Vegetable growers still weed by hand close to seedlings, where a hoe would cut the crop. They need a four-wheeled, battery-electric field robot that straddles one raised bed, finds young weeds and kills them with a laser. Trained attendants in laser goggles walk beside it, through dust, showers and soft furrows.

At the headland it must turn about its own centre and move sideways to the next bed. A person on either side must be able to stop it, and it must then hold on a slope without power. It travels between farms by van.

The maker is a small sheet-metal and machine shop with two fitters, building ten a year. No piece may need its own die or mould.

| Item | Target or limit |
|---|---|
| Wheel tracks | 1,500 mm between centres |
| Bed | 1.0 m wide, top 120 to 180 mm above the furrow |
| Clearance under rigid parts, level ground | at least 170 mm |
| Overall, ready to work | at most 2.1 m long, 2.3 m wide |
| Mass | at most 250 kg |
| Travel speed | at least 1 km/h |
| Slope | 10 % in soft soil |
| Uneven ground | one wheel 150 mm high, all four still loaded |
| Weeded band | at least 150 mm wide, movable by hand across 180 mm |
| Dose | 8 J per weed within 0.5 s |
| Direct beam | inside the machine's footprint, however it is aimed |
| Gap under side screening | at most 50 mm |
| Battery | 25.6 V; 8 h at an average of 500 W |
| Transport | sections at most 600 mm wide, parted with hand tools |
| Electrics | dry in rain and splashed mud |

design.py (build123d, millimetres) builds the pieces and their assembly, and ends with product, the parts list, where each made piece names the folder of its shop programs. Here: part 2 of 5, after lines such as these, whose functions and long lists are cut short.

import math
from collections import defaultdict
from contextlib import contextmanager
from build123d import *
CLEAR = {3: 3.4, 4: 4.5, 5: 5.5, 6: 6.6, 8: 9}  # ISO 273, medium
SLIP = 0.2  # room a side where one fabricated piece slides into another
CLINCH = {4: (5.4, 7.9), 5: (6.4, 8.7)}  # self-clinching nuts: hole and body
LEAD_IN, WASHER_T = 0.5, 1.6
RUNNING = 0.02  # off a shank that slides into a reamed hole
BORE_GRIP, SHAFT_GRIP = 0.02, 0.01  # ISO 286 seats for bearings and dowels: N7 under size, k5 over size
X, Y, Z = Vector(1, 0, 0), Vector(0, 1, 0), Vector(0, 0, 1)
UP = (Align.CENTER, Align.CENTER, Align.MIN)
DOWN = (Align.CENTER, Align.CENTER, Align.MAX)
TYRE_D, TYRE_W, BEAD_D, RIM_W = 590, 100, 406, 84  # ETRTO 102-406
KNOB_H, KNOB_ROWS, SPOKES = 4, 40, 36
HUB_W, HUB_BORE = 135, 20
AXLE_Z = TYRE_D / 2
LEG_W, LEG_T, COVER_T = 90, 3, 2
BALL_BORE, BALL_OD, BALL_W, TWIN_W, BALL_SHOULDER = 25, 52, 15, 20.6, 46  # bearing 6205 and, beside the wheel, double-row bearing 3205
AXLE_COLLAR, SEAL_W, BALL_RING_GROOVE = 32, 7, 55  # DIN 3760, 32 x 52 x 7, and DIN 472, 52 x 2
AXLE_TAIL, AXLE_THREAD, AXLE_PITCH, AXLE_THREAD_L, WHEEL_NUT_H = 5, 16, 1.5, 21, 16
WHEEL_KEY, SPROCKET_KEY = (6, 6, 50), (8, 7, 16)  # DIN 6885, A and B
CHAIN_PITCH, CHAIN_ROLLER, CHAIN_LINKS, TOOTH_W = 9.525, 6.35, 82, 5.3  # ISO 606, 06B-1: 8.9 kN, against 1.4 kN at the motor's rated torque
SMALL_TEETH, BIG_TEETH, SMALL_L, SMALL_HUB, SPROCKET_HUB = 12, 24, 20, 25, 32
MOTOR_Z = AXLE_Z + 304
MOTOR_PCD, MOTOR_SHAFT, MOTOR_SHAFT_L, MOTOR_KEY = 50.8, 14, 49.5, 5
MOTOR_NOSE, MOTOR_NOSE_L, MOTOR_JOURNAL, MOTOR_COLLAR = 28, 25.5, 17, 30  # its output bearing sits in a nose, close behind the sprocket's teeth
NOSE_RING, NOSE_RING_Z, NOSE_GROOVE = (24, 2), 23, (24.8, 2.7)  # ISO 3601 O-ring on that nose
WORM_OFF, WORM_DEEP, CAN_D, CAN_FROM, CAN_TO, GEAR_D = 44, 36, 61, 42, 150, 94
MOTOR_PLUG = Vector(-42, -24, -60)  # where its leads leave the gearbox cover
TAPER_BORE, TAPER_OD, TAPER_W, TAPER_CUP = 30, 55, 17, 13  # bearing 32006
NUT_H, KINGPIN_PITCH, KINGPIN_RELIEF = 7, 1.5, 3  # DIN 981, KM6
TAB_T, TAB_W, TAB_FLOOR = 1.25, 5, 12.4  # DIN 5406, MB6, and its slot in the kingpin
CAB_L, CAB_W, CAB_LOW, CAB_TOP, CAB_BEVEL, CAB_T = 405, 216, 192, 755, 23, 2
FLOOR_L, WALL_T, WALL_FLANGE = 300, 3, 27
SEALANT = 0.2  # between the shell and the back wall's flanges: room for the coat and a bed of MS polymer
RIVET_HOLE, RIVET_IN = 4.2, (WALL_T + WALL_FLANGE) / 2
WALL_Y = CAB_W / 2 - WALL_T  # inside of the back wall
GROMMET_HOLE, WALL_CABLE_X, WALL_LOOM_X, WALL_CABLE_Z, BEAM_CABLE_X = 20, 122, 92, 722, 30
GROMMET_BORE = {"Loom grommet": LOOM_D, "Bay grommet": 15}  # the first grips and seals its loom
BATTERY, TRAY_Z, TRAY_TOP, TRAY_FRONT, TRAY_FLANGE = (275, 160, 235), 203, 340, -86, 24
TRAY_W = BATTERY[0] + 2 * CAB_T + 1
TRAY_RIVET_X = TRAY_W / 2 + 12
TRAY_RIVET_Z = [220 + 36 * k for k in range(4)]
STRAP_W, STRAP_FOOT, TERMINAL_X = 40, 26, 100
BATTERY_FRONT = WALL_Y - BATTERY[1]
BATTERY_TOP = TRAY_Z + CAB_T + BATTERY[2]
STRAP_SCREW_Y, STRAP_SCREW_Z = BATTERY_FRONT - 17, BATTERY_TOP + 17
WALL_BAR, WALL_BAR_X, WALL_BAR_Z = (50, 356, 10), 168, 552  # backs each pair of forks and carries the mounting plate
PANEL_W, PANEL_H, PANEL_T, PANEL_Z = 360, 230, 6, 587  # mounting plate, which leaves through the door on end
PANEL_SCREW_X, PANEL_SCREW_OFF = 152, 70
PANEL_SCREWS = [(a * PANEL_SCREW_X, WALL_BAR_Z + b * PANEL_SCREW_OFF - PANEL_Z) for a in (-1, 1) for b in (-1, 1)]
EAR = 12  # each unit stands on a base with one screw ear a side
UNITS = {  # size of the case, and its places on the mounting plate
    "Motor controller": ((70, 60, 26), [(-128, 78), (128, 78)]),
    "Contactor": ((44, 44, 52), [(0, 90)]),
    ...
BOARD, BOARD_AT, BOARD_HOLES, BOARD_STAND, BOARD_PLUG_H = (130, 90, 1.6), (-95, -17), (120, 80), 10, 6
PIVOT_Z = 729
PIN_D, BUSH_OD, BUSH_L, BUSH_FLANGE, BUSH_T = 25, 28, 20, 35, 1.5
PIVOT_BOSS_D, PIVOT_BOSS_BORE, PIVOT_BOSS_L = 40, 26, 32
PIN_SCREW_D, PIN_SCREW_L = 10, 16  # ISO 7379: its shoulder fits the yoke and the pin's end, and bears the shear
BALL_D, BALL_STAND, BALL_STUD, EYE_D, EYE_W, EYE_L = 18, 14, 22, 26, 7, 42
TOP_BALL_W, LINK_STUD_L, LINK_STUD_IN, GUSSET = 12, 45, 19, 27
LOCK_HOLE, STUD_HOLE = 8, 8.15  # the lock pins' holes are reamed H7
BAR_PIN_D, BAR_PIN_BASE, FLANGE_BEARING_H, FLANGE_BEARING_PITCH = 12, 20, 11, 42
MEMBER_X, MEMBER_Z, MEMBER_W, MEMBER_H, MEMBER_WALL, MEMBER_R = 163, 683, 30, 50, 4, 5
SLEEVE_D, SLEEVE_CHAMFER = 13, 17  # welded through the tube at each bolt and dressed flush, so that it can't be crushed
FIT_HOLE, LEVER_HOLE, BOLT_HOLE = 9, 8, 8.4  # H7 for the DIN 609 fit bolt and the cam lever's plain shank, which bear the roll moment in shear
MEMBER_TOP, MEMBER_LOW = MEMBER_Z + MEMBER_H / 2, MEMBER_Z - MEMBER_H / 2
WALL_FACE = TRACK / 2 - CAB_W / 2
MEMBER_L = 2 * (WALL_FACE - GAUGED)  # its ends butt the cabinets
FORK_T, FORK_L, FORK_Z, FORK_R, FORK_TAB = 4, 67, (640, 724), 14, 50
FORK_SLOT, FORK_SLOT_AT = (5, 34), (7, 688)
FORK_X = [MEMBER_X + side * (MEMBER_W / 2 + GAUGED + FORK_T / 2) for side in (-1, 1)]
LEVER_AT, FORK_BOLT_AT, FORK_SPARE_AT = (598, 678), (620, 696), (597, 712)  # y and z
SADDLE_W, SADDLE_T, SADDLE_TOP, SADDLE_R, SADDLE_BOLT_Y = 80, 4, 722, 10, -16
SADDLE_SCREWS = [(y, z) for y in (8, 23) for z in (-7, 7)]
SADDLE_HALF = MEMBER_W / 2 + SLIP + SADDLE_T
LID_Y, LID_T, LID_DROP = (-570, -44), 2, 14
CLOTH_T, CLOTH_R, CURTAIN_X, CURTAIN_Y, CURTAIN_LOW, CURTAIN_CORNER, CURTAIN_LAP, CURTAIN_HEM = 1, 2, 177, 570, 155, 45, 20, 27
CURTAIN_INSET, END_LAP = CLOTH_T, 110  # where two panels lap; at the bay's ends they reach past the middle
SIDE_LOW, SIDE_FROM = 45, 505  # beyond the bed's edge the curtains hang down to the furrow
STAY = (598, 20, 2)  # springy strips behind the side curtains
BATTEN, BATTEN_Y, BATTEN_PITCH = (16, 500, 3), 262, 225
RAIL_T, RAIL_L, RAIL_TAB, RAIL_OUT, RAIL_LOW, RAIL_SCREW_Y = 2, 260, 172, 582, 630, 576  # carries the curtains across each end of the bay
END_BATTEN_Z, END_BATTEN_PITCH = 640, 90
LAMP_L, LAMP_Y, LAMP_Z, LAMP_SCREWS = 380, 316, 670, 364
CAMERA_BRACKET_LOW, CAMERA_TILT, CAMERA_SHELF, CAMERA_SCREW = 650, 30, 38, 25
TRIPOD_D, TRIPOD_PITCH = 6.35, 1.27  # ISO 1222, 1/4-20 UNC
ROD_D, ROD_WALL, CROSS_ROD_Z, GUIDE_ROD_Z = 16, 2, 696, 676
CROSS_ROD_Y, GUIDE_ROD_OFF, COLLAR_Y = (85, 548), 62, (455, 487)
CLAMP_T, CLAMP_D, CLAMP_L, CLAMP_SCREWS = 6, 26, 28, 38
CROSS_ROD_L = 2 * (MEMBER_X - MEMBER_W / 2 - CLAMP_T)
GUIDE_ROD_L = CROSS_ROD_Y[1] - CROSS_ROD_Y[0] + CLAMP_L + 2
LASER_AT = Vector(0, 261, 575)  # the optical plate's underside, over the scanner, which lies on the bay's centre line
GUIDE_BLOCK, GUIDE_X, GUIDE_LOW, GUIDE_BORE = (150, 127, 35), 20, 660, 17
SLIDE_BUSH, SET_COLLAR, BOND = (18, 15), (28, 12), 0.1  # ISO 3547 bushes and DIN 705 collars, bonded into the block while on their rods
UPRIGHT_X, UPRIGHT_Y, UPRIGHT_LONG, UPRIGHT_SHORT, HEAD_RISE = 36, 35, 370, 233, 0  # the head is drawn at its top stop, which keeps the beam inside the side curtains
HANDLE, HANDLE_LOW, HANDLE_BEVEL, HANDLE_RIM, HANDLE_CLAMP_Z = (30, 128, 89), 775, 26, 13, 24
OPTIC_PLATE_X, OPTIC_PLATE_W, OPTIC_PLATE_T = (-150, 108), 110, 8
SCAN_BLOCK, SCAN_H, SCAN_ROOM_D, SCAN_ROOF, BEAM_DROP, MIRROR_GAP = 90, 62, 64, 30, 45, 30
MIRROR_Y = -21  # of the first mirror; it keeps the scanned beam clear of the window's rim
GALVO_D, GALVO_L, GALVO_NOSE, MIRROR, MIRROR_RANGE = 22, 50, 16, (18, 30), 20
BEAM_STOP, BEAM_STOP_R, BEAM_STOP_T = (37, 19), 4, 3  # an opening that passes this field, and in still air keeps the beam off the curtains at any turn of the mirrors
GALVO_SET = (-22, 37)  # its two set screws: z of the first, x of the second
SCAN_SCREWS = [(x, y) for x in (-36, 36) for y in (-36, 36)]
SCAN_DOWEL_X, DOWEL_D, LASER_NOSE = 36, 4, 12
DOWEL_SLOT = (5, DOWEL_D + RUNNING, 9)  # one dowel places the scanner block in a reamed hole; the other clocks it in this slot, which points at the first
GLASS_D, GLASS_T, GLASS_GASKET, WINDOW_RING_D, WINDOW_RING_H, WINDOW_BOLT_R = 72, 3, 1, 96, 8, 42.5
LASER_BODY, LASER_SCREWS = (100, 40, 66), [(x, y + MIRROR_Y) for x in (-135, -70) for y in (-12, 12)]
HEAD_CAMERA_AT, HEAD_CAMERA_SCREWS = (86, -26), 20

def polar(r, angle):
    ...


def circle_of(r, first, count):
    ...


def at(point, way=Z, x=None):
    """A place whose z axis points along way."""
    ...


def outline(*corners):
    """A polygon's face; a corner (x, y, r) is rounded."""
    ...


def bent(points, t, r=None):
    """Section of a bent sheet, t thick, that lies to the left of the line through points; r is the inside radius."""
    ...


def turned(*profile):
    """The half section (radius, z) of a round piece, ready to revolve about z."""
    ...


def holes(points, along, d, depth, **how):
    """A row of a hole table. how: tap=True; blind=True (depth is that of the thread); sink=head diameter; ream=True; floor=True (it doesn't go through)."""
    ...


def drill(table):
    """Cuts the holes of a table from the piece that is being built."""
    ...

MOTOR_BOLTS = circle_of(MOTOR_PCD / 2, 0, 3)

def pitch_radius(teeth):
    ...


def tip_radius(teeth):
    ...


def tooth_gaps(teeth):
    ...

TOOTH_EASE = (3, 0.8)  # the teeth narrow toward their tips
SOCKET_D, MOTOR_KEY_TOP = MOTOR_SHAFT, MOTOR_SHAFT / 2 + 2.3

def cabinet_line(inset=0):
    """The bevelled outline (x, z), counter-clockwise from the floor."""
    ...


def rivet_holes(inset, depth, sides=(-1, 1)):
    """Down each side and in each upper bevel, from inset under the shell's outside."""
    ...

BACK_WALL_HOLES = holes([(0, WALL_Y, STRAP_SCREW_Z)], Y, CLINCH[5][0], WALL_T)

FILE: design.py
TRAY_RIVETS = [(side * TRAY_RIVET_X, z) for side in (-1, 1) for z in TRAY_RIVET_Z]


def make_back_wall():
    with BuildPart() as wall:
        with BuildSketch(Plane.XZ.offset(-CAB_W / 2)):
            add(outline(*[(*corner, 2 * WALL_T) for corner in cabinet_line(CAB_T + SEALANT)]))
            with Locations((0, PIVOT_Z)):
                Circle(PIVOT_BOSS_D / 2 + 0.1, mode=Mode.SUBTRACT)
            with Locations(*[(side * x, WALL_CABLE_Z) for side in (-1, 1) for x in (WALL_CABLE_X, WALL_LOOM_X)]):
                Circle(GROMMET_HOLE / 2, mode=Mode.SUBTRACT)
            with Locations(*[(side * fork, sum(FORK_Z) / 2) for side in (-1, 1) for fork in FORK_X]):
                Rectangle(FORK_T + SLIP, FORK_TAB + SLIP, mode=Mode.SUBTRACT)
            with Locations(*TRAY_RIVETS):
                Circle(RIVET_HOLE / 2, mode=Mode.SUBTRACT)
        extrude(amount=WALL_T)
        drill(BACK_WALL_HOLES)
    return wall.part


WALL_FLANGE_HOLES = rivet_holes(CAB_T + SEALANT, WALL_T, [1])


def make_wall_flange():
    """Two of these, seam welded to the back wall and to each other, close its rim all round."""
    half = cabinet_line(CAB_T + SEALANT)[:4]
    with BuildPart() as flange:
        extrude(Plane.XZ.offset(-WALL_Y) * bent([(0, half[0][1]), *half, (0, half[-1][1])], WALL_T), WALL_FLANGE - WALL_T)
        drill(WALL_FLANGE_HOLES)
    return flange.part


WALL_BAR_HOLES = holes([(PANEL_SCREW_X - WALL_BAR_X, side * PANEL_SCREW_OFF, WALL_BAR[2]) for side in (-1, 1)], -Z, 5, WALL_BAR[2], tap=True)


def make_wall_bar():
    with BuildPart() as bar:
        Box(*WALL_BAR, align=UP)
        drill(WALL_BAR_HOLES)
    return bar.part


FORK_HOLES = [hole for (y, z), d in ((FORK_BOLT_AT, FIT_HOLE), (LEVER_AT, LEVER_HOLE)) for hole in holes([(WALL_FACE - y, z, FORK_T / 2)], -Z, d, FORK_T, ream=True)]


def make_fork_plate():
    """x from the back wall toward the middle of the bay, y up from the ground."""
    (low, top), mid = FORK_Z, sum(FORK_Z) / 2
    with BuildPart() as plate:
        with BuildSketch():
            add(outline((0, low), (FORK_L * 0.6, low, FORK_R), (FORK_L, low + 26, FORK_R), (FORK_L, top, FORK_R), (0, top),
                        (0, mid + FORK_TAB / 2), (-WALL_T, mid + FORK_TAB / 2), (-WALL_T, mid - FORK_TAB / 2), (0, mid - FORK_TAB / 2)))
            with Locations(FORK_SLOT_AT):
                RectangleRounded(*FORK_SLOT, 1, mode=Mode.SUBTRACT)
            with Locations((WALL_FACE - FORK_SPARE_AT[0], FORK_SPARE_AT[1])):
                Circle(CLEAR[5] / 2, mode=Mode.SUBTRACT)
        extrude(amount=FORK_T / 2, both=True)
        drill(FORK_HOLES)
    return plate.part


TRAY_NUT_HOLES = holes([(0, STRAP_SCREW_Y, TRAY_Z + CAB_T)], -Z, CLINCH[5][0], CAB_T)


def make_battery_tray():
    x, back = TRAY_W / 2, WALL_Y - 3 * CAB_T
    with BuildPart() as tray:
        extrude(Plane.XZ.offset(-back) * bent([(-x, TRAY_TOP), (-x, TRAY_Z), (x, TRAY_Z), (x, TRAY_TOP)], CAB_T), back - TRAY_FRONT)
        with BuildPart(mode=Mode.PRIVATE) as flange:
            extrude(Plane.XY.offset(TRAY_Z + 4 * CAB_T) * bent([(x + TRAY_FLANGE, WALL_Y), (x - CAB_T, WALL_Y), (x - CAB_T, back - 1)], CAB_T), TRAY_TOP - TRAY_Z - 4 * CAB_T)
        add([flange.part, flange.part.mirror(Plane.YZ)])
        drill(holes([(x, WALL_Y, z) for x, z in TRAY_RIVETS], -Y, RIVET_HOLE, CAB_T) + TRAY_NUT_HOLES)
    return tray.part


def make_battery_strap():
    floor = TRAY_Z + CAB_T
    line = [(BATTERY_FRONT - STRAP_FOOT, floor), (BATTERY_FRONT, floor), (BATTERY_FRONT, BATTERY_TOP), (WALL_Y, BATTERY_TOP), (WALL_Y, BATTERY_TOP + STRAP_FOOT)]
    with BuildPart() as strap:
        extrude(Plane.YZ * bent(line, CAB_T), STRAP_W / 2, both=True)
        drill(holes([(0, STRAP_SCREW_Y, floor)], Z, CLEAR[5], CAB_T) + holes([(0, WALL_Y, STRAP_SCREW_Z)], -Y, CLEAR[5], CAB_T))
    return strap.part


def unit_screws(name, place):
    return [(place[0] + side * (UNITS[name][0][0] + EAR) / 2, place[1]) for side in (-1, 1)]


BOARD_SCREWS = [(a * BOARD_HOLES[0] / 2, b * BOARD_HOLES[1] / 2) for a in (-1, 1) for b in (-1, 1)]
PANEL_HOLES = (holes([(x, y, 0) for name, (_, places) in UNITS.items() for place in places for x, y in unit_screws(name, place)], -Z, 4, PANEL_T, tap=True)
               + holes([(BOARD_AT[0] + x, BOARD_AT[1] + y, 0) for x, y in BOARD_SCREWS], -Z, 3, PANEL_T, tap=True))


def make_mounting_plate():
    with BuildPart() as plate:
        with BuildSketch():
            RectangleRounded(PANEL_W, PANEL_H, 6)
            with Locations(*PANEL_SCREWS):
                Circle(CLEAR[5] / 2, mode=Mode.SUBTRACT)
        extrude(amount=-PANEL_T)
        drill(PANEL_HOLES)
    return plate.part


def make_safety_board():
    with BuildPart() as board:
        with BuildSketch():
            Rectangle(*BOARD[:2])
            with Locations(*BOARD_SCREWS):
                Circle(3.2 / 2, mode=Mode.SUBTRACT)
        extrude(amount=BOARD[2])
    return board.part


# ================================================================ made pieces: bay
BATTEN_SCREWS = [k * BATTEN_PITCH for k in (-1, 0, 1)]
MEMBER_SLEEVES = {"Crush sleeve": [(side * FORK_BOLT_AT[0], FORK_BOLT_AT[1] - MEMBER_Z) for side in (-1, 1)] + [(SADDLE_BOLT_Y, 0)],
                  "Lever sleeve": [(side * LEVER_AT[0], LEVER_AT[1] - MEMBER_Z) for side in (-1, 1)]}
MEMBER_BOLTS = [place for places in MEMBER_SLEEVES.values() for place in places]
MEMBER_HOLES = ([hole for side in (-1, 1) for hole in holes([(side * MEMBER_W / 2, y, z) for y, z in MEMBER_BOLTS], -side * X, SLEEVE_D + 0.1, MEMBER_WALL, sink=SLEEVE_CHAMFER)]
                + holes([(MEMBER_W / 2, y, z) for y, z in SADDLE_SCREWS], -X, 4, MEMBER_WALL, tap=True)
                + holes([(0, side * BATTEN_Y + y, -MEMBER_H / 2) for side in (-1, 1) for y in BATTEN_SCREWS], Z, 4, MEMBER_WALL, tap=True)
                + holes([(0, side * RAIL_SCREW_Y, -MEMBER_H / 2) for side in (-1, 1)], Z, 4, MEMBER_WALL, tap=True)
                + holes([(-MEMBER_W / 2, side * y + off * CLAMP_SCREWS / 2, CROSS_ROD_Z - MEMBER_Z) for side in (-1, 1) for y in CROSS_ROD_Y for off in (-1, 1)], X, 4, MEMBER_WALL, tap=True)
                + holes([(-MEMBER_W / 2, side * LAMP_Y + off * LAMP_SCREWS / 2, LAMP_Z - MEMBER_Z) for side in (-1, 1) for off in (-1, 1)], X, 4, MEMBER_WALL, tap=True))


def make_cross_member():
    """+x is its outer face. Both halves are drilled for a laser head."""
    with BuildPart() as member:
        with BuildSketch(Plane.XZ):
            RectangleRounded(MEMBER_W, MEMBER_H, MEMBER_R)
            RectangleRounded(MEMBER_W - 2 * MEMBER_WALL, MEMBER_H - 2 * MEMBER_WALL, MEMBER_R - MEMBER_WALL, mode=Mode.SUBTRACT)
        extrude(amount=MEMBER_L / 2, both=True)
        drill(MEMBER_HOLES)
    return member.part


SLEEVE_HOLES, LEVER_SLEEVE_HOLES = [holes([(0, 0, 0)], Z, d, MEMBER_W, ream=True) for d in (FIT_HOLE, LEVER_HOLE)]


def welded_sleeve(table):
    with BuildPart() as sleeve:
        Cylinder(SLEEVE_D / 2, MEMBER_W, align=UP)
        drill(table)
    return sleeve.part


def make_crush_sleeve():
    return welded_sleeve(SLEEVE_HOLES)


def make_lever_sleeve():
    return welded_sleeve(LEVER_SLEEVE_HOLES)


SADDLE_HOLES = (holes([(0, 0, SADDLE_TOP - MEMBER_Z)], -Z, BOLT_HOLE, SADDLE_T) + holes([(SADDLE_HALF, SADDLE_BOLT_Y, 0)], -X, BOLT_HOLE, 2 * SADDLE_HALF)
                + holes([(SADDLE_HALF, y, z) for y, z in SADDLE_SCREWS], -X, CLEAR[4], SADDLE_T))


def make_saddle():
    x, top, low = SADDLE_HALF, SADDLE_TOP - MEMBER_Z, -MEMBER_H / 2
    with BuildPart() as saddle:
        extrude(Plane.XZ * bent([(x, low), (x, top), (-x, top), (-x, low)], SADDLE_T), SADDLE_W / 2, both=True)
        fillet(saddle.edges().filter_by(Axis.X).group_by(Axis.Z)[0], SADDLE_R)
        drill(SADDLE_HOLES)
    return saddle.part


CAMERA_SEAT = Pos(SADDLE_HALF, 0, CAMERA_BRACKET_LOW - MEMBER_Z) * Rot(0, CAMERA_TILT, 0) * Pos(CAMERA_SCREW, 0, 0)  # under the bracket's shelf


def make_camera_bracket():
    low, top = CAMERA_BRACKET_LOW - MEMBER_Z, 14
    out, down = polar(CAMERA_SHELF, -CAMERA_TILT)
    with BuildPart() as bracket:
        extrude(Plane.XZ * bent([(SADDLE_HALF, top), (SADDLE_HALF, low), (SADDLE_HALF + out, low + down)], COVER_T), 30, both=True)
        with Locations((SADDLE_HALF, 0, -17)):  # clears the saddle's screws
            Box(2 * COVER_T, SADDLE_W, MEMBER_H, align=(Align.MIN, Align.MIN, Align.MIN), mode=Mode.SUBTRACT)
        drill(holes([(SADDLE_HALF, SADDLE_BOLT_Y, 0)], X, BOLT_HOLE, COVER_T) + holes([CAMERA_SEAT.position], Plane(CAMERA_SEAT).z_dir, CLEAR[6], COVER_T))
    return bracket.part


def make_lid():
    y, between = (LID_Y[1] - LID_Y[0]) / 2, MEMBER_X - MEMBER_W / 2 - 1
    with BuildPart() as lid:  # its two flanges drop between the cross members
        extrude(Plane.YZ * bent([(y, -LID_DROP), (y, LID_T), (-y, LID_T), (-y, -LID_DROP)], LID_T), between, both=True)
        Box(2 * MEMBER_X + MEMBER_W, 2 * y - 6 * LID_T, LID_T, align=UP)
    return lid.part


END_SCREWS = [k * END_BATTEN_PITCH for k in (-1, 0, 1)]


def curtain(hand, inset):
    """A panel, folded cold and sewn, that turns the bay's corner; its hem folds in under the cross member, and its end is clamped to the curtain rail."""
    x, y, top = CURTAIN_X - inset, CURTAIN_Y - inset, MEMBER_LOW - 4 * CLOTH_R
    hem = (2, BATTEN_Y + BATTEN[1] / 2 + 4)
    with BuildPart() as panel:
        extrude(Plane.XY.offset(CURTAIN_LOW) * bent([(x, -CURTAIN_LAP), (x, y), (-END_LAP, y)], CLOTH_T, CURTAIN_CORNER - inset), top - CURTAIN_LOW)
        extrude(Plane.XY.offset(SIDE_LOW) * bent([(x, SIDE_FROM), (x, y), (-END_LAP, y)], CLOTH_T, CURTAIN_CORNER - inset), CURTAIN_LOW - SIDE_LOW)
        extrude(Plane.XZ.offset(-hem[1]) * bent([(x, top - 1), (x, MEMBER_LOW), (x - CURTAIN_HEM, MEMBER_LOW)], CLOTH_T, CLOTH_R), hem[1] - hem[0])
        drill(holes([(MEMBER_X, BATTEN_Y + y, MEMBER_LOW) for y in BATTEN_SCREWS], -Z, CLEAR[4], CLOTH_T))
        drill(holes([(along, y, END_BATTEN_Z) for along in END_SCREWS], -Y, CLEAR[4], CLOTH_T))
        if hand < 0:
            mirror(about=Plane.XZ, mode=Mode.REPLACE)
    return panel.part


def make_outer_curtain():
    return curtain(1, 0)


def make_inner_curtain():
    return curtain(-1, CURTAIN_INSET)


BATTEN_HOLES = holes([(0, y, BATTEN[2] / 2) for y in BATTEN_SCREWS], -Z, CLEAR[4], BATTEN[2])


def make_curtain_batten():
    with BuildPart() as batten:
        Box(*BATTEN)
        drill(BATTEN_HOLES)
    return batten.part


END_BATTEN = (BATTEN[0], 2 * END_LAP, BATTEN[2])
END_BATTEN_HOLES = holes([(0, y, BATTEN[2] / 2) for y in END_SCREWS], -Z, CLEAR[4], BATTEN[2])


def make_end_batten():
    with BuildPart() as batten:
        Box(*END_BATTEN)
        drill(END_BATTEN_HOLES)
    return batten.part


STAY_HOLES = holes([(0, 0, STAY[2])], -Z, CLEAR[4], STAY[2])


def make_curtain_stay():
    """Clamped between rail and cloth, it keeps the cloth from swinging in when the machine leans; +x is up."""
    with BuildPart() as stay:
        with Locations((BATTEN[0] / 2, 0, 0)):
            Box(*STAY, align=(Align.MAX, Align.CENTER, Align.MIN))
        drill(STAY_HOLES)
    return stay.part


RAIL_FACE = CURTAIN_Y - 2 * CLOTH_T - STAY[2]
RAIL_NUT_HOLES = holes([(x, RAIL_FACE, END_BATTEN_Z) for x in END_SCREWS], -Y, CLINCH[4][0], RAIL_T)
RAIL_HOLES = holes([(side * MEMBER_X, RAIL_SCREW_Y, MEMBER_LOW - RAIL_T) for side in (-1, 1)], Z, CLEAR[4], RAIL_T)


def make_curtain_rail():
    """An angle behind the curtains, with a tab under each cross member."""
    inside, flat = RAIL_FACE - RAIL_T, RAIL_FACE + RAIL_T
    with BuildPart() as rail:
        extrude(Plane.YZ * bent([(RAIL_OUT, MEMBER_LOW), (inside, MEMBER_LOW), (inside, RAIL_LOW)], RAIL_T), RAIL_L / 2, both=True)
        with Locations((0, (flat + RAIL_OUT) / 2, MEMBER_LOW)):
            Box(2 * RAIL_TAB, RAIL_OUT - flat, RAIL_T, align=DOWN)
        drill(RAIL_NUT_HOLES + RAIL_HOLES)
    return rail.part


def rod(length):
    with BuildPart() as tube:
        with BuildSketch():
            Circle(ROD_D / 2)
            Circle(ROD_D / 2 - ROD_WALL, mode=Mode.SUBTRACT)
        extrude(amount=length / 2, both=True)
    return tube.part


def make_cross_rod():
    return rod(CROSS_ROD_L)


def make_guide_rod():
    return rod(GUIDE_ROD_L)


UPRIGHT_HOLES = holes([(0, 0, 0)], Z, 6, 15, tap=True, blind=True)
UPRIGHTS = [(a * UPRIGHT_X, b * UPRIGHT_Y) for b in (-1, 1) for a in (-1, 1)]


def upright(length):
    with BuildPart() as bar:
        Cylinder(ROD_D / 2, length, align=UP)
        drill(UPRIGHT_HOLES)
    return bar.part


def make_long_upright():
    return upright(UPRIGHT_LONG)


def make_short_upright():
    return upright(UPRIGHT_SHORT)


GUIDE_AXIS = GUIDE_ROD_Z - GUIDE_LOW
LOCKS = [at((x, y, GUIDE_AXIS), Z, Y) for x, y in UPRIGHTS[2:]] + [at((-GUIDE_ROD_OFF, 0, GUIDE_AXIS), Y, -X)]  # set collars: z along the rod, x along the thumb screw
SLIDE_BUSHES = ([at((side * GUIDE_ROD_OFF, end * GUIDE_BLOCK[1] / 2, GUIDE_AXIS), end * Y) for side in (-1, 1) for end in (-1, 1)]
                + [at((x, y, z), way) for x, y in UPRIGHTS[:2] for z, way in ((0, -Z), (GUIDE_BLOCK[2], Z))])


def make_guide_block():
    """The thumb screws run in steel collars, so that their force never enters the print"""
    long, wide, high = GUIDE_BLOCK
    with BuildPart() as block:
        with BuildSketch():
            RectangleRounded(long, wide, 5)
            with Locations(*UPRIGHTS):
                Circle(GUIDE_BORE / 2, mode=Mode.SUBTRACT)
        extrude(amount=high)
        drill(holes([(side * GUIDE_ROD_OFF, -wide / 2, GUIDE_AXIS) for side in (-1, 1)], Y, GUIDE_BORE, wide))
        for bush in SLIDE_BUSHES:
            drill(holes([bush.position], -Plane(bush).z_dir, SLIDE_BUSH[0] + 2 * BOND, SLIDE_BUSH[1]))
        with BuildSketch(*[Plane(lock) for lock in LOCKS]):
            with Locations((SET_COLLAR[0] / 2 + 1, 0)):
                SlotCenterToCenter(SET_COLLAR[0] + 2, SET_COLLAR[0] + 2 * BOND)
        extrude(amount=SET_COLLAR[1] / 2 + BOND, both=True, mode=Mode.SUBTRACT)
    return block.part


HANDLE_SCREWS = [(b * UPRIGHT_Y + off * CLAMP_SCREWS / 2, HANDLE_CLAMP_Z) for b in (-1, 1) for off in (-1, 1)]


def make_handle():
    thick, y, top = HANDLE[0], HANDLE[1] / 2, HANDLE[2]
    hand_y, hand_top, hand_low, hand_bevel = y - HANDLE_RIM, top - HANDLE_RIM, 2 * HANDLE_CLAMP_Z + 4, HANDLE_BEVEL - 8
    with BuildPart() as handle:
        with BuildSketch(Plane.YZ):
            add(outline((y, 0, 4), (y, top - HANDLE_BEVEL, 6), (y - HANDLE_BEVEL, top, 6), (HANDLE_BEVEL - y, top, 6), (-y, top - HANDLE_BEVEL, 6), (-y, 0, 4)))
            add(outline((hand_y, hand_low, 2), (hand_y, hand_top - hand_bevel, 2), (hand_y - hand_bevel, hand_top, 2), (hand_bevel - hand_y, hand_top, 2), (-hand_y, hand_top - hand_bevel, 2), (-hand_y, hand_low, 2)), mode=Mode.SUBTRACT)
        extrude(amount=thick / 2, both=True)
        chamfer(handle.faces().filter_by(Axis.X).edges(), 1.5)
        drill(holes([(-thick / 2, y, z) for y, z in HANDLE_SCREWS], X, CLEAR[5], thick))
    return handle.part


PLATE_UPRIGHTS = [(x + GUIDE_X - LASER_AT.X, y) for x, y in UPRIGHTS]
SCAN_DOWELS = [(side * SCAN_DOWEL_X, 0) for side in (-1, 1)]
HEAD_CAMERA_BOLTS = [(HEAD_CAMERA_AT[0], HEAD_CAMERA_AT[1] + side * HEAD_CAMERA_SCREWS / 2) for side in (-1, 1)]
OPTIC_PLATE_HOLES = (holes([(x, y, 0) for x, y in PLATE_UPRIGHTS], Z, CLEAR[6], OPTIC_PLATE_T, sink=13.5) + holes([(x, y, 0) for x, y in SCAN_SCREWS], Z, CLEAR[5], OPTIC_PLATE_T)
                     + holes([(x, y, 0) for x, y in LASER_SCREWS], Z, CLEAR[4], OPTIC_PLATE_T) + holes([(x, y, 0) for x, y in HEAD_CAMERA_BOLTS], Z, CLEAR[3], OPTIC_PLATE_T)
                     + holes([(x, y, 0) for x, y in SCAN_DOWELS], Z, DOWEL_D - BORE_GRIP, OPTIC_PLATE_T, ream=True))


def make_optical_plate():
    with BuildPart() as plate:
        with BuildSketch():
            with Locations((sum(OPTIC_PLATE_X) / 2, 0)):
                RectangleRounded(OPTIC_PLATE_X[1] - OPTIC_PLATE_X[0], OPTIC_PLATE_W, 8)
            with Locations((0, MIRROR_Y)):
                Circle(GALVO_D / 2 + 1, mode=Mode.SUBTRACT)
        extrude(amount=OPTIC_PLATE_T)
        drill(OPTIC_PLATE_HOLES)
    return plate.part


MIRROR_1, MIRROR_2 = Vector(0, MIRROR_Y, -BEAM_DROP), Vector(0, MIRROR_Y + MIRROR_GAP, -BEAM_DROP)
WINDOW_BOLTS = circle_of(WINDOW_BOLT_R, 45, 4)
GALVO_SETS = [at((0, -SCAN_BLOCK / 2, GALVO_SET[0]), -Y), at((GALVO_SET[1], SCAN_BLOCK / 2, -BEAM_DROP), Y)]
GALVO_WALLS = [(SCAN_BLOCK - GALVO_D) / 2 - abs(mirror.Y) for mirror in (MIRROR_1, MIRROR_2)]
SCAN_TOP_HOLES = (holes([(x, y, 0) for x, y in SCAN_SCREWS], -Z, 5, 10, tap=True, blind=True) + holes([(MIRROR_1.X, MIRROR_1.Y, 0)], -Z, GALVO_D, SCAN_ROOF, ream=True))
SCAN_DOWEL_HOLES = holes([(*SCAN_DOWELS[0], 0)], -Z, DOWEL_D, 10, ream=True, floor=True)
SCAN_LOW_HOLES = holes([(x, y, -SCAN_H) for x, y in WINDOW_BOLTS], Z, 4, 11, tap=True, blind=True)
SCAN_SIDE_HOLES = (holes([(SCAN_BLOCK / 2, MIRROR_2.Y, -BEAM_DROP)], -X, GALVO_D, SCAN_BLOCK / 2 - GALVO_NOSE + 1, ream=True) + holes([(-SCAN_BLOCK / 2, MIRROR_1.Y, -BEAM_DROP)], X, LASER_NOSE + 0.2, SCAN_BLOCK / 2 - 15)
                   + [hole for place, wall in zip(GALVO_SETS, GALVO_WALLS) for hole in holes([place.position], -Plane(place).z_dir, 5, wall + 1, tap=True)])


def make_scanner_block():
    with BuildPart() as block:
        with BuildSketch():
            RectangleRounded(SCAN_BLOCK, SCAN_BLOCK, 6)
        extrude(amount=-SCAN_H)
        with Locations((0, 0, -SCAN_ROOF)):
            Cylinder(SCAN_ROOM_D / 2, SCAN_H, align=DOWN, mode=Mode.SUBTRACT)
        with BuildSketch():
            with Locations(SCAN_DOWELS[1]):
                SlotOverall(*DOWEL_SLOT[:2])
        extrude(amount=-DOWEL_SLOT[2], mode=Mode.SUBTRACT)
        drill(SCAN_TOP_HOLES + SCAN_DOWEL_HOLES + SCAN_LOW_HOLES + SCAN_SIDE_HOLES)
    return block.part


WINDOW_SEAT_D, WINDOW_SEAT = GLASS_D + 2 * SLIP, GLASS_T + 2 * GLASS_GASKET - 0.3  # squeezes the gaskets
WINDOW_RING_HOLES = holes([(x, y, 0) for x, y in WINDOW_BOLTS], -Z, CLEAR[4], WINDOW_RING_H)


def make_window_ring():
    with BuildPart() as ring:
        revolve(turned((WINDOW_RING_D / 2, 0), (WINDOW_SEAT_D / 2, 0), (WINDOW_SEAT_D / 2, -WINDOW_SEAT), (SCAN_ROOM_D / 2, -WINDOW_SEAT), (SCAN_ROOM_D / 2, -WINDOW_RING_H), (WINDOW_RING_D / 2, -WINDOW_RING_H)))
        drill(WINDOW_RING_HOLES)
    return ring.part


def make_beam_stop():
    with BuildPart() as stop:
        with BuildSketch():
            Circle(WINDOW_RING_D / 2)
            with Locations((MIRROR_2.X, MIRROR_2.Y)):
                RectangleRounded(*BEAM_STOP, BEAM_STOP_R, mode=Mode.SUBTRACT)
            with Locations(*WINDOW_BOLTS):
                Circle(CLEAR[4] / 2, mode=Mode.SUBTRACT)
        extrude(amount=BEAM_STOP_T)
    return stop.part


def make_window_gasket():
    with BuildPart() as gasket:
        with BuildSketch():
            Circle(GLASS_D / 2)
            Circle(SCAN_ROOM_D / 2 + 0.5, mode=Mode.SUBTRACT)
        extrude(amount=GLASS_GASKET)
    return gasket.part


# ================================================================ bought parts: fasteners
CAP_HEAD = {4: 7, 5: 8.5, 6: 10, 8: 13}  # ISO 4762
BUTTON_HEAD = {3: 5.7, 4: 7.6, 5: 9.5, 6: 10.5, TRIPOD_D: 11.1, 8: 14}  # ISO 7380, ASME B18.3
ACROSS_FLATS = {5: 8, 6: 10, 8: 13, 16: 24}


def shank(d, length):
    return [(d / 2, 0.12 * d - length), (0.38 * d, -length), (0, -length)]


def socket(across, top, deep):
    with BuildSketch(Plane.XY.offset(top), mode=Mode.PRIVATE) as hexagon:
        RegularPolygon(across / 2, 6, major_radius=False)
    extrude(hexagon.sketch, -deep, mode=Mode.SUBTRACT)


def make_cap_screw(d, length):
    r = CAP_HEAD[d] / 2
    with BuildPart() as screw:
        revolve(turned((0, d), (r - 0.4, d), (r, d - 0.4), (r, 0), (d / 2, 0), *shank(d, length)))
        socket(0.8 * d, d, 0.55 * d)
    return screw.part


def make_button_screw(d, length):
    r, high = BUTTON_HEAD[d] / 2, 0.55 * d
    with BuildPart() as screw:
        with BuildSketch(Plane.XZ):
            with BuildLine():
                Polyline((0.4 * r, high), (0, high), *reversed(shank(d, length)), (d / 2, 0), (r, 0), (r, 0.15 * high))
                RadiusArc((r, 0.15 * high), (0.4 * r, high), -1.2 * r)
            make_face()
        revolve()
        socket(0.6 * d, high, 0.6 * high)
    return screw.part


def make_sunk_screw(d, length):
    with BuildPart() as screw:
        revolve(turned((0, 0), (1.12 * d, 0), (d / 2, -0.62 * d), *shank(d, length)))
        socket(0.66 * d, 0, 0.4 * d)
    return screw.part


def make_set_screw(d, length):
    with BuildPart() as screw:
        revolve(turned((0, 0), (d / 2, 0), *shank(d, length)))
        socket(0.5 * d, 0, 0.6 * d)
    return screw.part


def hexagon(across, low, high):
    """A chamfered hexagon, added to the part that is being built."""
    r, edge = across / 2, 0.06 * across
    with BuildPart(mode=Mode.PRIVATE) as blank:
        with BuildSketch(Plane.XY.offset(low)):
            RegularPolygon(r, 6, major_radius=False)
        extrude(amount=high - low)
        revolve(turned((0, low), (0.97 * r, low), (1.2 * r, low + edge), (1.2 * r, high - edge), (0.97 * r, high), (0, high)), mode=Mode.INTERSECT)
    add(blank.part)


def make_hex_bolt(d, length):
    with BuildPart() as bolt:
        hexagon(ACROSS_FLATS[d], 0, 0.66 * d)
        revolve(turned((0, 0), (d / 2, 0), *shank(d, length)))
    return bolt.part


FIT_SHANK, FIT_BOLT_L = 38, 55  # plain through both cheeks of a fork


def make_fit_bolt():
    r = (FIT_HOLE - RUNNING / 2) / 2
    with BuildPart() as bolt:
        hexagon(ACROSS_FLATS[8], 0, 5.3)
        revolve(turned((0, 0), (r, 0), (r, LEAD_IN - FIT_SHANK), (4, -FIT_SHANK), *shank(8, FIT_BOLT_L)))
    return bolt.part


SHOULDER_SCREW_D = PIN_SCREW_D  # shoulder diameter, h8
SHOULDER_SCREW_L = PIN_SCREW_L  # shoulder length, +0.25 / 0
SHOULDER_SCREW_M = 8  # thread, major diameter
SHOULDER_SCREW_PITCH = 1.25  # thread pitch
SHOULDER_SCREW_B = 13  # thread length below the shoulder, neck included
SHOULDER_SCREW_NECK = 6.25  # neck diameter between thread and shoulder
SHOULDER_SCREW_NECKW = 2.8  # neck length, without thread
SHOULDER_SCREW_RELIEF = 2  # grinding relief under the head, where the shoulder doesn't guide
SHOULDER_SCREW_HEAD = 16  # head diameter
SHOULDER_SCREW_K = 7  # head height
SHOULDER_SCREW_HEX = 5  # hexagon socket, across flats
SHOULDER_SCREW_SOCKET = 4.2  # socket depth

def make_shoulder_screw_screw():
    down = (Align.CENTER, Align.CENTER, Align.MAX)
    with BuildPart() as screw:
        with Locations((0, 0, SHOULDER_SCREW_L + SHOULDER_SCREW_K)):
            Cylinder(SHOULDER_SCREW_HEAD / 2, SHOULDER_SCREW_K, align=down)
        chamfer(screw.edges().group_by(Axis.Z)[-1], 0.04 * SHOULDER_SCREW_HEAD)
        with BuildSketch(Plane.XY.offset(SHOULDER_SCREW_L + SHOULDER_SCREW_K)):
            RegularPolygon(SHOULDER_SCREW_HEX / 2, 6, major_radius=False)
        extrude(amount=-SHOULDER_SCREW_SOCKET, mode=Mode.SUBTRACT)
        with Locations((0, 0, SHOULDER_SCREW_L)):
            Cylinder(0.47 * SHOULDER_SCREW_D, SHOULDER_SCREW_RELIEF, align=down)
        with Locations((0, 0, SHOULDER_SCREW_L - SHOULDER_SCREW_RELIEF)):
            Cylinder(SHOULDER_SCREW_D / 2, SHOULDER_SCREW_L - SHOULDER_SCREW_RELIEF, align=down)  # the ground shoulder
        chamfer(screw.edges().group_by(Axis.Z)[0], 0.03 * SHOULDER_SCREW_D)
        Cylinder(SHOULDER_SCREW_NECK / 2, SHOULDER_SCREW_NECKW, align=down)
        with Locations((0, 0, -SHOULDER_SCREW_NECKW)):
            Cylinder(SHOULDER_SCREW_M / 2, SHOULDER_SCREW_B - SHOULDER_SCREW_NECKW, align=down)  # the thread, at its major diameter
        chamfer(screw.edges().group_by(Axis.Z)[0], 0.6 * SHOULDER_SCREW_PITCH)
    return screw.part


def make_link_stud():
    with BuildPart() as stud:
        Cylinder(4, LINK_STUD_L, align=DOWN)
        chamfer(stud.edges().filter_by(GeomType.CIRCLE), 0.7)
    return stud.part


def make_nut(d, high, collar=0, across=None):
    across = across or ACROSS_FLATS[d]
    with BuildPart() as nut:
        hexagon(across, 0, high)
        if collar:
            revolve(turned((0, high), (0.47 * across, high), (0.4 * across, high + collar), (0, high + collar)))
        Hole(d / 2)
    return nut.part


def make_sleeve(bore, outside, length):
    """Washers and spacers."""
    with BuildPart() as sleeve:
        Cylinder(outside / 2, length, align=UP)
        Hole(bore / 2)
    return sleeve.part


def make_set_collar():
    outside, wide = SET_COLLAR
    with BuildPart() as collar:
        Cylinder(outside / 2, wide)
        Hole(ROD_D / 2 + 0.04)
        drill(holes([(outside / 2, 0, 0)], -X, 6, outside / 2))
    return collar.part


HEXAGON_STANDOFF_MALE_M = 3  # both threads, major diameter
HEXAGON_STANDOFF_MALE_PITCH = 0.5  # thread pitch
HEXAGON_STANDOFF_MALE_L = 10  # length of the hexagon, the height that it gives
HEXAGON_STANDOFF_MALE_STUD = 6  # stud length
HEXAGON_STANDOFF_MALE_AF = 5.5  # width across flats
HEXAGON_STANDOFF_MALE_DEPTH = 6  # female thread depth


def make_hexagon_standoff_male_standoff():
    up, down = (Align.CENTER, Align.CENTER, Align.MIN), (Align.CENTER, Align.CENTER, Align.MAX)
    with BuildPart() as standoff:
        Cylinder(0.59 * HEXAGON_STANDOFF_MALE_AF, HEXAGON_STANDOFF_MALE_L, align=up)
        chamfer(standoff.edges().filter_by(GeomType.CIRCLE), 0.08 * HEXAGON_STANDOFF_MALE_AF)  # turned ends, which cut the hexagon's corners
        with BuildSketch():
            RegularPolygon(HEXAGON_STANDOFF_MALE_AF / 2, 6, major_radius=False, rotation=30)
        extrude(amount=HEXAGON_STANDOFF_MALE_L, mode=Mode.INTERSECT)
        with Locations((0, 0, HEXAGON_STANDOFF_MALE_L)):
            Cylinder(HEXAGON_STANDOFF_MALE_M / 2, HEXAGON_STANDOFF_MALE_DEPTH, align=down, mode=Mode.SUBTRACT)  # female thread, at its major diameter
        Cylinder(HEXAGON_STANDOFF_MALE_M / 2 - 0.65 * HEXAGON_STANDOFF_MALE_PITCH, 1.5 * HEXAGON_STANDOFF_MALE_PITCH, align=down)  # undercut
        with Locations((0, 0, -1.5 * HEXAGON_STANDOFF_MALE_PITCH)):
            Cylinder(HEXAGON_STANDOFF_MALE_M / 2, HEXAGON_STANDOFF_MALE_STUD - 1.5 * HEXAGON_STANDOFF_MALE_PITCH, align=down)  # stud
        chamfer(standoff.edges().group_by(Axis.Z)[0], 0.6 * HEXAGON_STANDOFF_MALE_PITCH)
    return standoff.part


def make_dowel(d, length):
    with BuildPart() as pin:
        Cylinder(d / 2, length, align=UP)
        chamfer(pin.edges().filter_by(GeomType.CIRCLE), 0.1 * d)
    return pin.part


def make_key(wide, high, long):
    with BuildPart() as key:
        with BuildSketch():
            SlotOverall(long, wide)
        extrude(amount=high)
    return key.part


def make_sprocket_key():
    wide, high, long = SPROCKET_KEY
    with BuildPart() as key:
        Box(long, wide, high, align=UP)
    return key.part


def make_clinch_nut(d):
    hole, body = CLINCH[d]
    with BuildPart() as nut:
        revolve(turned((d / 2, 2), (body / 2, 2), (body / 2, 0), (hole / 2, 0), (hole / 2, -0.9), (d / 2, -0.9)))
    return nut.part


def make_blind_rivet(grip):
    with BuildPart() as rivet:
        revolve(turned((0, 0.5), (1.2, 0.5), (1.2, 1.7), (3, 1.3), (4.2, 0.6), (4.2, 0), (2, 0), (2, -grip), (2.9, -grip - 0.8), (2.9, -grip - 2), (2.1, -grip - 4), (0, -grip - 4)))
    return rivet.part


def make_thumb_screw(length):
    with BuildPart() as screw:
        revolve(turned((0, 5), (11.5, 5), (12, 4.5), (12, 0.5), (11.5, 0), (3, 0), *shank(6, length)))
        with PolarLocations(12.4, 18):
            Cylinder(1, 5, align=UP, mode=Mode.SUBTRACT)
    return screw.part


def make_circlip(seat, wide, thick):
    """Sprung into a groove of diameter seat; a negative width lies inside it, in a bore."""
    r, way = seat / 2, math.copysign(1, wide)
    with BuildPart() as ring:
        with BuildSketch():
            Circle(max(r, r + wide))
            Circle(min(r, r + wide), mode=Mode.SUBTRACT)
            lugs = [polar(r + way * 2.7, angle) for angle in (-90 - 280 / r, -90 + 280 / r)]
            with Locations(*lugs):
                Circle(2.4)
                Circle(1, mode=Mode.SUBTRACT)
            Rectangle(5, seat, align=(Align.CENTER, Align.MAX), mode=Mode.SUBTRACT)
        extrude(amount=thick)
    return ring.part


def make_slotted_nut():
    with BuildPart() as nut:
        revolve(turned((TAPER_BORE / 2, 0), (19, 0), (22.5, -2), (22.5, -NUT_H), (TAPER_BORE / 2, -NUT_H)))
        with PolarLocations(22.5, 4):
            Box(4, 5, NUT_H, align=DOWN, mode=Mode.SUBTRACT)
    return nut.part


def make_tab_washer():
    """One tab lies in the kingpin's slot, and one is bent into a slot of the nut."""
    r = TAPER_BORE / 2 + 0.05
    with BuildPart() as washer:
        revolve(turned((r, 0), (19.3, 0), (24.5, -2.4), (24, -3.5), (19, -TAB_T), (r, -TAB_T)))
        with PolarLocations(24.5, 13, 180 / 13):
            Box(10, 5.4, NUT_H, align=DOWN, mode=Mode.SUBTRACT)
        with Locations((24.5, 0, 0)):
            Box(5.2, 2 * TAB_W, NUT_H, align=DOWN, mode=Mode.SUBTRACT)
        with Locations((21.9 - TAB_T / 2, 0, -1.6)):
            Box(TAB_T, TAB_W - 1, NUT_H - 1, align=DOWN)
        with Locations((-TAB_FLOOR - 0.1, 0, 0)):
            Box(3.5, TAB_W - 0.2, TAB_T, align=(Align.MAX, Align.CENTER, Align.MAX))
    return washer.part


def make_grommet(name):
    r = GROMMET_BORE[name] / 2
    with BuildPart() as grommet:
        revolve(turned((r, 2, 0.4), (12, 2, 1), (12, 0), (GROMMET_HOLE / 2, 0), (GROMMET_HOLE / 2, -WALL_T), (11.5, -WALL_T), (GROMMET_HOLE / 2 - 0.5, -WALL_T - 3), (r, -WALL_T - 3)))
    return grommet.part


def make_flange_nut():
    with BuildPart() as nut:
        hexagon(ACROSS_FLATS[AXLE_THREAD], 0, WHEEL_NUT_H)
        revolve(turned((0, 0), (17, 0), (17, 2.4), (12, 4.6), (0, 4.6)))
        Hole(AXLE_THREAD / 2)
    return nut.part


# ================================================================ bought parts: bearings, seals, chain
def make_ball_inner_ring(wide):
    return make_sleeve(BALL_BORE, 33.6, wide)


def make_ball_outer_ring(wide):
    with BuildPart() as ring:
        revolve(turned((16.85, 0.3), (22, 0.3), (22, 0), (BALL_OD / 2, 0, 1), (BALL_OD / 2, wide, 1), (22, wide), (22, wide - 0.3), (16.85, wide - 0.3)))
    return ring.part


def make_taper_cup():
    with BuildPart() as cup:
        revolve(turned((22.6, 0), (TAPER_OD / 2, 0, 1), (TAPER_OD / 2, TAPER_CUP), (26.3, TAPER_CUP)))
    return cup.part


def make_taper_cone():
    with BuildPart() as cone:
        revolve(turned((TAPER_BORE / 2, 0), (17.6, 0), (18, 2.2), (21, 2.2), (21, 14), (20.5, TAPER_W), (TAPER_BORE / 2, TAPER_W, 1)))
        with PolarLocations(0, 20):
            with Locations(Pos(20.63, 0, 2.9) * Rot(0, 14, 0)):
                Cone(2.66, 3.01, 10.6, align=UP)
    return cone.part


def make_shaft_seal(shaft, outside):
    r, h, w = shaft / 2, (outside - shaft) / 2, SEAL_W
    case = [(0.93, 0), (1, 0.1), (1, 0.9), (0.93, 1), (0.76, 1), (0.72, 0.95), (0.72, 0.28)]
    lip = [(0.3, 0.28), (0.25, 0.42), (0.3, 0.56), (0.41, 0.66), (0.3, 0.76), (0.36, 0.88), (0.23, 0.95), (0, 0.72), (0.205, 0.28), (0.22, 0)]
    with BuildPart() as seal:
        revolve(turned(*[(r + a * h, b * w) for a, b in case], *[(r + a * w, b * w) for a, b in lip]))
    return seal.part


def make_o_ring(bore, cord):
    with BuildPart() as ring:
        Torus((bore + cord) / 2, cord / 2)
    return ring.part


def make_flanged_bush():
    with BuildPart() as bush:
        revolve(turned((PIN_D / 2, BUSH_T), (BUSH_FLANGE / 2, BUSH_T), (BUSH_FLANGE / 2, 0), (BUSH_OD / 2, 0), (BUSH_OD / 2, 1.2 - BUSH_L), (BUSH_OD / 2 - 0.4, -BUSH_L), (PIN_D / 2, -BUSH_L)))
    return bush.part


def make_flange_bearing():
    with BuildPart() as bearing:
        with BuildSketch():
            add(outline((14, 0, 12), (6, 28, 5), (-6, 28, 5), (-14, 0, 12), (-6, -28, 5), (6, -28, 5)))
        extrude(amount=5)
        Cylinder(11, FLANGE_BEARING_H, align=UP)
        Hole(BAR_PIN_D / 2)
        with GridLocations(0, FLANGE_BEARING_PITCH, 1, 2):
            Hole(CLEAR[5] / 2)
    return bearing.part


def make_rod_end_eye():
    """The ball's centre is the origin; the shank points along +z."""
    with BuildPart() as eye:
        Cylinder(EYE_D / 2, EYE_W, rotation=(90, 0, 0))
        revolve(turned((0, 10), (3, 10), (4, 16), (4, EYE_L - 1), (3, EYE_L), (0, EYE_L)))
        Sphere(BALL_D / 2 + 0.03, rotation=(90, 0, 0), mode=Mode.SUBTRACT)
    return eye.part


def make_rod_end_ball():
    with BuildPart() as ball:
        Sphere(BALL_D / 2)
        Cylinder(3.5, BALL_STAND, align=UP)
        hexagon(11, BALL_STAND - 3, BALL_STAND)
        with Locations((0, 0, BALL_STAND)):
            Cylinder(4, BALL_STUD, align=UP)
    return ball.part


def make_top_ball():
    with BuildPart() as ball:
        Sphere(BALL_D / 2)
        Cylinder(BALL_D, TOP_BALL_W, mode=Mode.INTERSECT)
        Hole(4 + RUNNING)
    return ball.part


CHAIN_SPAN = MOTOR_Z - AXLE_Z
CHAIN_LEAN = math.degrees(math.asin((pitch_radius(BIG_TEETH) - pitch_radius(SMALL_TEETH)) / CHAIN_SPAN))
CHAIN_RUN = (CHAIN_LINKS - BIG_TEETH * (0.5 + CHAIN_LEAN / 180) - SMALL_TEETH * (0.5 - CHAIN_LEAN / 180)) / 2  # pitches in each straight run
BIG_PHASE = 90 - CHAIN_LEAN  # a roller lies at these angles on each sprocket
SMALL_PHASE = BIG_PHASE - (math.ceil(CHAIN_RUN) - CHAIN_RUN) * 360 / SMALL_TEETH


def chain_pins():
    """Clockwise round the wheel sprocket at the origin and the motor sprocket on +x."""
    big, small, wrap = pitch_radius(BIG_TEETH), pitch_radius(SMALL_TEETH), SMALL_TEETH * (0.5 - CHAIN_LEAN / 180)
    on_big = lambda angle: Vector(polar(big, angle))
    on_small = lambda angle: X * CHAIN_SPAN + Vector(polar(small, angle))
    for s in range(CHAIN_LINKS):
        if s < CHAIN_RUN:
            yield on_big(BIG_PHASE) + (on_small(BIG_PHASE) - on_big(BIG_PHASE)) * (s / CHAIN_RUN)
        elif s < CHAIN_RUN + wrap:
            yield on_small(BIG_PHASE - (s - CHAIN_RUN) * 360 / SMALL_TEETH)
        elif s < 2 * CHAIN_RUN + wrap:
            yield on_small(-BIG_PHASE) + (on_big(-BIG_PHASE) - on_small(-BIG_PHASE)) * ((s - CHAIN_RUN - wrap) / CHAIN_RUN)
        else:
            yield on_big(BIG_PHASE + (CHAIN_LINKS - s) * 360 / BIG_TEETH)


def make_chain():
    pins = list(chain_pins())
    with BuildPart() as chain:  # the plates of each side are drawn as one band
        with BuildSketch(Plane.XY.offset(2.86)):
            for grow, mode in ((4.1, Mode.ADD), (-4.1, Mode.SUBTRACT)):
                big, small = pitch_radius(BIG_TEETH) + grow, pitch_radius(SMALL_TEETH) + grow
                with BuildLine():
                    a = CenterArc((0, 0), big, BIG_PHASE, 360 - 2 * BIG_PHASE)
                    b = CenterArc((CHAIN_SPAN, 0), small, -BIG_PHASE, 2 * BIG_PHASE)
                    Line(a @ 1, b @ 0)
                    Line(b @ 1, a @ 0)
                make_face(mode=mode)
        extrude(amount=2.5)
        mirror(about=Plane.XY)
        with Locations(*pins):
            Cylinder(CHAIN_ROLLER / 2, 2 * 2.86)
    return chain.part


def make_motor_sprocket():
    """z = 0 in the middle of its teeth, which lie against the motor's collar."""
    tip = tip_radius(SMALL_TEETH)
    with BuildPart() as sprocket:
        revolve(turned((SOCKET_D / 2, -TOOTH_W / 2), (tip - TOOTH_EASE[0], -TOOTH_W / 2), (tip, TOOTH_EASE[1] - TOOTH_W / 2), (tip, TOOTH_W / 2 - TOOTH_EASE[1]), (tip - TOOTH_EASE[0], TOOTH_W / 2),
                       (SMALL_HUB / 2, TOOTH_W / 2), (SMALL_HUB / 2, SMALL_L - TOOTH_W / 2), (SOCKET_D / 2, SMALL_L - TOOTH_W / 2)))
        extrude(tooth_gaps(SMALL_TEETH), TOOTH_W, both=True, mode=Mode.SUBTRACT)
        with Locations((MOTOR_KEY_TOP / 2, 0, 0)):
            Box(MOTOR_KEY_TOP, MOTOR_KEY, 2 * SMALL_L, mode=Mode.SUBTRACT)
    return sprocket.part


# ================================================================ bought parts: wheel and gear motor
def make_spoked_wheel():
    """Hub, spokes and rim as laced; the leg is on -z."""
    end, seat, side, flange_z, lace_r = HUB_W / 2, BEAD_D / 2, RIM_W / 2, 38, 26
    hub = [(HUB_BORE / 2, -end), (15, -end), (15, 6 - end), (27, 6 - end), (27, 14 - end), (20, 16 - end), (20, -flange_z - 3.5), (31, -flange_z - 3.5), (31, 3.5 - flange_z), (17, 10 - flange_z, 8),
           (17, flange_z - 10, 8), (31, flange_z - 3.5), (31, flange_z + 3.5), (21, flange_z + 3.5), (19, end - 10), (14, end - 8), (14, end), (HUB_BORE / 2, end)]
    rim = [(seat - 11, 20), (seat - 8, side - 6), (seat - 2, side), (seat + 6, side), (seat + 6, side - 2.5), (seat, side - 2.5)]
    spokes = []
    for k in range(SPOKES):
        hand, lead, angle = (-1) ** k, (-1) ** (k // 2), 360 * k / SPOKES
        foot, tip = Vector(*polar(lace_r, angle + 60 * lead), hand * (flange_z + 1.9 * lead)), Vector(*polar(seat - 8, angle), hand * 14)
        long = (tip - foot).length
        spokes.append(at(foot, tip - foot, Z.cross(tip - foot)) * Solid.revolve(turned((0, 0), (1, 0), (1, long - 15), (2, long - 15), (2, long), (0, long)), 360, Axis.Z))
    with BuildPart() as wheel:
        revolve(turned(*hub))
        with Locations((HUB_BORE / 2, 0, 0)):
            Box(5.6, WHEEL_KEY[0], HUB_W, mode=Mode.SUBTRACT)
        revolve(turned(*rim, *[(r, -z) for r, z in reversed(rim)]))
        add(spokes)
        with Locations(Rot(0, 0, 180 / SPOKES) * at((seat - 8, 0, 0), -X)):
            Cylinder(4, 30, align=UP)  # the valve
    return wheel.part


def make_tyre():
    r, seat, bead = TYRE_W / 2, BEAD_D / 2, RIM_W / 2 - 2.5
    middle = TYRE_D / 2 - KNOB_H - r
    knobs = []
    for k in range(2 * KNOB_ROWS):
        for lean in (-66, -33, 0, 33, 66) if k % 2 else (-50, -17, 17, 50):
            long, wide = (13, 8) if abs(lean) > 60 else (9, 9)
            knobs.append(Rot(0, 0, 180 * k / KNOB_ROWS) * Pos(middle, 0, 0) * Rot(0, 90 + lean, 0) * Pos(-wide / 2, -long / 2, r - 1) * Solid.make_box(wide, long, KNOB_H + 0.96))
    with BuildPart() as tyre:
        with BuildSketch(Plane.XZ):
            for wall, mode in ((0, Mode.ADD), (4, Mode.SUBTRACT)):
                shoulder = middle - math.sqrt((r - wall) ** 2 - (bead - wall) ** 2)
                with BuildLine():
                    Polyline((shoulder, bead - wall), (seat + wall / 4, bead - wall), (seat + wall / 4, wall - bead), (shoulder, wall - bead))
                    ThreePointArc((shoulder, wall - bead), (middle + r - wall, 0), (shoulder, bead - wall))
                make_face(mode=mode)
        revolve()
        add(knobs)
    return tyre.part


WORM_AXIS = at((-WORM_OFF, 0, -WORM_DEEP), Y)


def make_motor_gearbox():
    """Its three bosses end at z = 0; the output shaft points along +z and the can along +y."""
    r, nose, (root, groove) = GEAR_D / 2, MOTOR_NOSE / 2 - 0.025, NOSE_GROOVE
    low, high = NOSE_RING_Z - groove / 2, NOSE_RING_Z + groove / 2
    with BuildPart() as box:
        revolve(turned((0, MOTOR_NOSE_L), (nose - 0.3, MOTOR_NOSE_L), (nose, MOTOR_NOSE_L - 0.3), (nose, high), (root / 2, high), (root / 2, low), (nose, low), (nose, -2), (15, -14), (r - 5, -22), (r - 2, -25), (r - 2, -43), (r, -43), (r, -49), (r - 6, -49), (r - 9, -52), (13, -52), (11, -55), (7, -55), (6, -60), (0, -60)))
        with Locations(*[(x, y, -24) for x, y in MOTOR_BOLTS]):
            Cone(10, 7.5, 24, align=UP)
        with Locations(*[(x, y, -46) for x, y in circle_of(r + 1, 30, 5)]):
            Cylinder(5, 8)  # the cover's screw lugs
        with Locations(WORM_AXIS):
            with Locations((0, 0, -36)):
                Cone(12, 17, CAN_FROM + 30, align=UP)
            with Locations((0, 0, CAN_FROM)):
                Cylinder(CAN_D / 2 + 1.5, 6, align=DOWN)
                Box(CAN_D + 16, 14, 5, align=DOWN)
            with GridLocations(0, 12, 1, 3):
                Box(40, 2.5, 72)  # ribs
        with Locations(MOTOR_PLUG):
            Box(18, 16, 16, align=UP)
        add(make_motor_can(), mode=Mode.SUBTRACT)
        drill(holes([(x, y, 0) for x, y in MOTOR_BOLTS], -Z, 6, 13) + holes([(0, 0, MOTOR_NOSE_L)], -Z, MOTOR_JOURNAL + 0.1, MOTOR_NOSE_L + 40))
    return box.part


def make_motor_can():
    r = CAN_D / 2
    with BuildPart() as can:
        add(WORM_AXIS * Solid.revolve(turned((0, CAN_FROM), (r, CAN_FROM), (r, CAN_TO - 9), (r - 1, CAN_TO - 8), (r - 1, CAN_TO, 4), (13, CAN_TO + 2), (11, CAN_TO + 8), (7, CAN_TO + 9), (6, CAN_TO + 15, 3), (0, CAN_TO + 15)), 360, Axis.Z))
    return can.part


def make_motor_shaft():
    with BuildPart() as shaft:
        revolve(turned((0, -39.9), (MOTOR_JOURNAL / 2, -39.9), (MOTOR_JOURNAL / 2, MOTOR_COLLAR), (MOTOR_SHAFT / 2, MOTOR_COLLAR), (MOTOR_SHAFT / 2, MOTOR_SHAFT_L - LEAD_IN), (MOTOR_SHAFT / 2 - LEAD_IN, MOTOR_SHAFT_L), (0, MOTOR_SHAFT_L)))
        with Locations(at((MOTOR_SHAFT / 2 - 3, 0, MOTOR_COLLAR + SMALL_L / 2), X, Z)):
            add(make_key(MOTOR_KEY, MOTOR_KEY, SMALL_L - 2))
        drill(holes([(0, 0, MOTOR_SHAFT_L)], -Z, 6, 13))
    return shaft.part


# ================================================================ bought parts: clamps and latches
def make_cam_lever():
    """Bears on z = 0; the stud points to -z and the lever along +x."""
    with BuildPart() as lever:
        revolve(turned((0, 6), (10, 6), (10, 0), (4 - RUNNING / 2, 0), (4 - RUNNING / 2, -FIT_SHANK), (4, -FIT_SHANK), *shank(8, FIT_BOLT_L)))
        with BuildSketch(Plane.XZ):
            with Locations((0, 15)):
                Circle(10)
            add(outline((0, 25), (0, 14), (30, 17), (78, 12), (80, 17), (32, 23)))
        extrude(amount=11, both=True)
        with BuildSketch():
            add(outline((-12, -11), (14, -11, 8), (26, -6, 20), (80, -12, 9), (80, 12, 9), (26, 6, 20), (14, 11, 8), (-12, 11)))
        extrude(amount=60, both=True, mode=Mode.INTERSECT)
    return lever.part


DETENT_PIN_D = LOCK_HOLE - RUNNING  # pin diameter, h9
DETENT_PIN_GRIP = 20  # grip length, shoulder to ball
DETENT_PIN_TIP = 8.5  # length past the grip
DETENT_PIN_BALL = 3  # ball diameter
DETENT_PIN_OUT = 0.65  # how far the ball stands out
DETENT_PIN_SHOULDER = 12  # shoulder diameter
DETENT_PIN_ST = 2.5  # shoulder thickness
DETENT_PIN_TAB = 9  # height of the flattened end above the shoulder
DETENT_PIN_TT = 4  # thickness of the flattened end
DETENT_PIN_EYE = 2.8  # hole for the ring
DETENT_PIN_WIRE = 1.8  # ring wire
DETENT_PIN_RING = 25  # ring, outer diameter
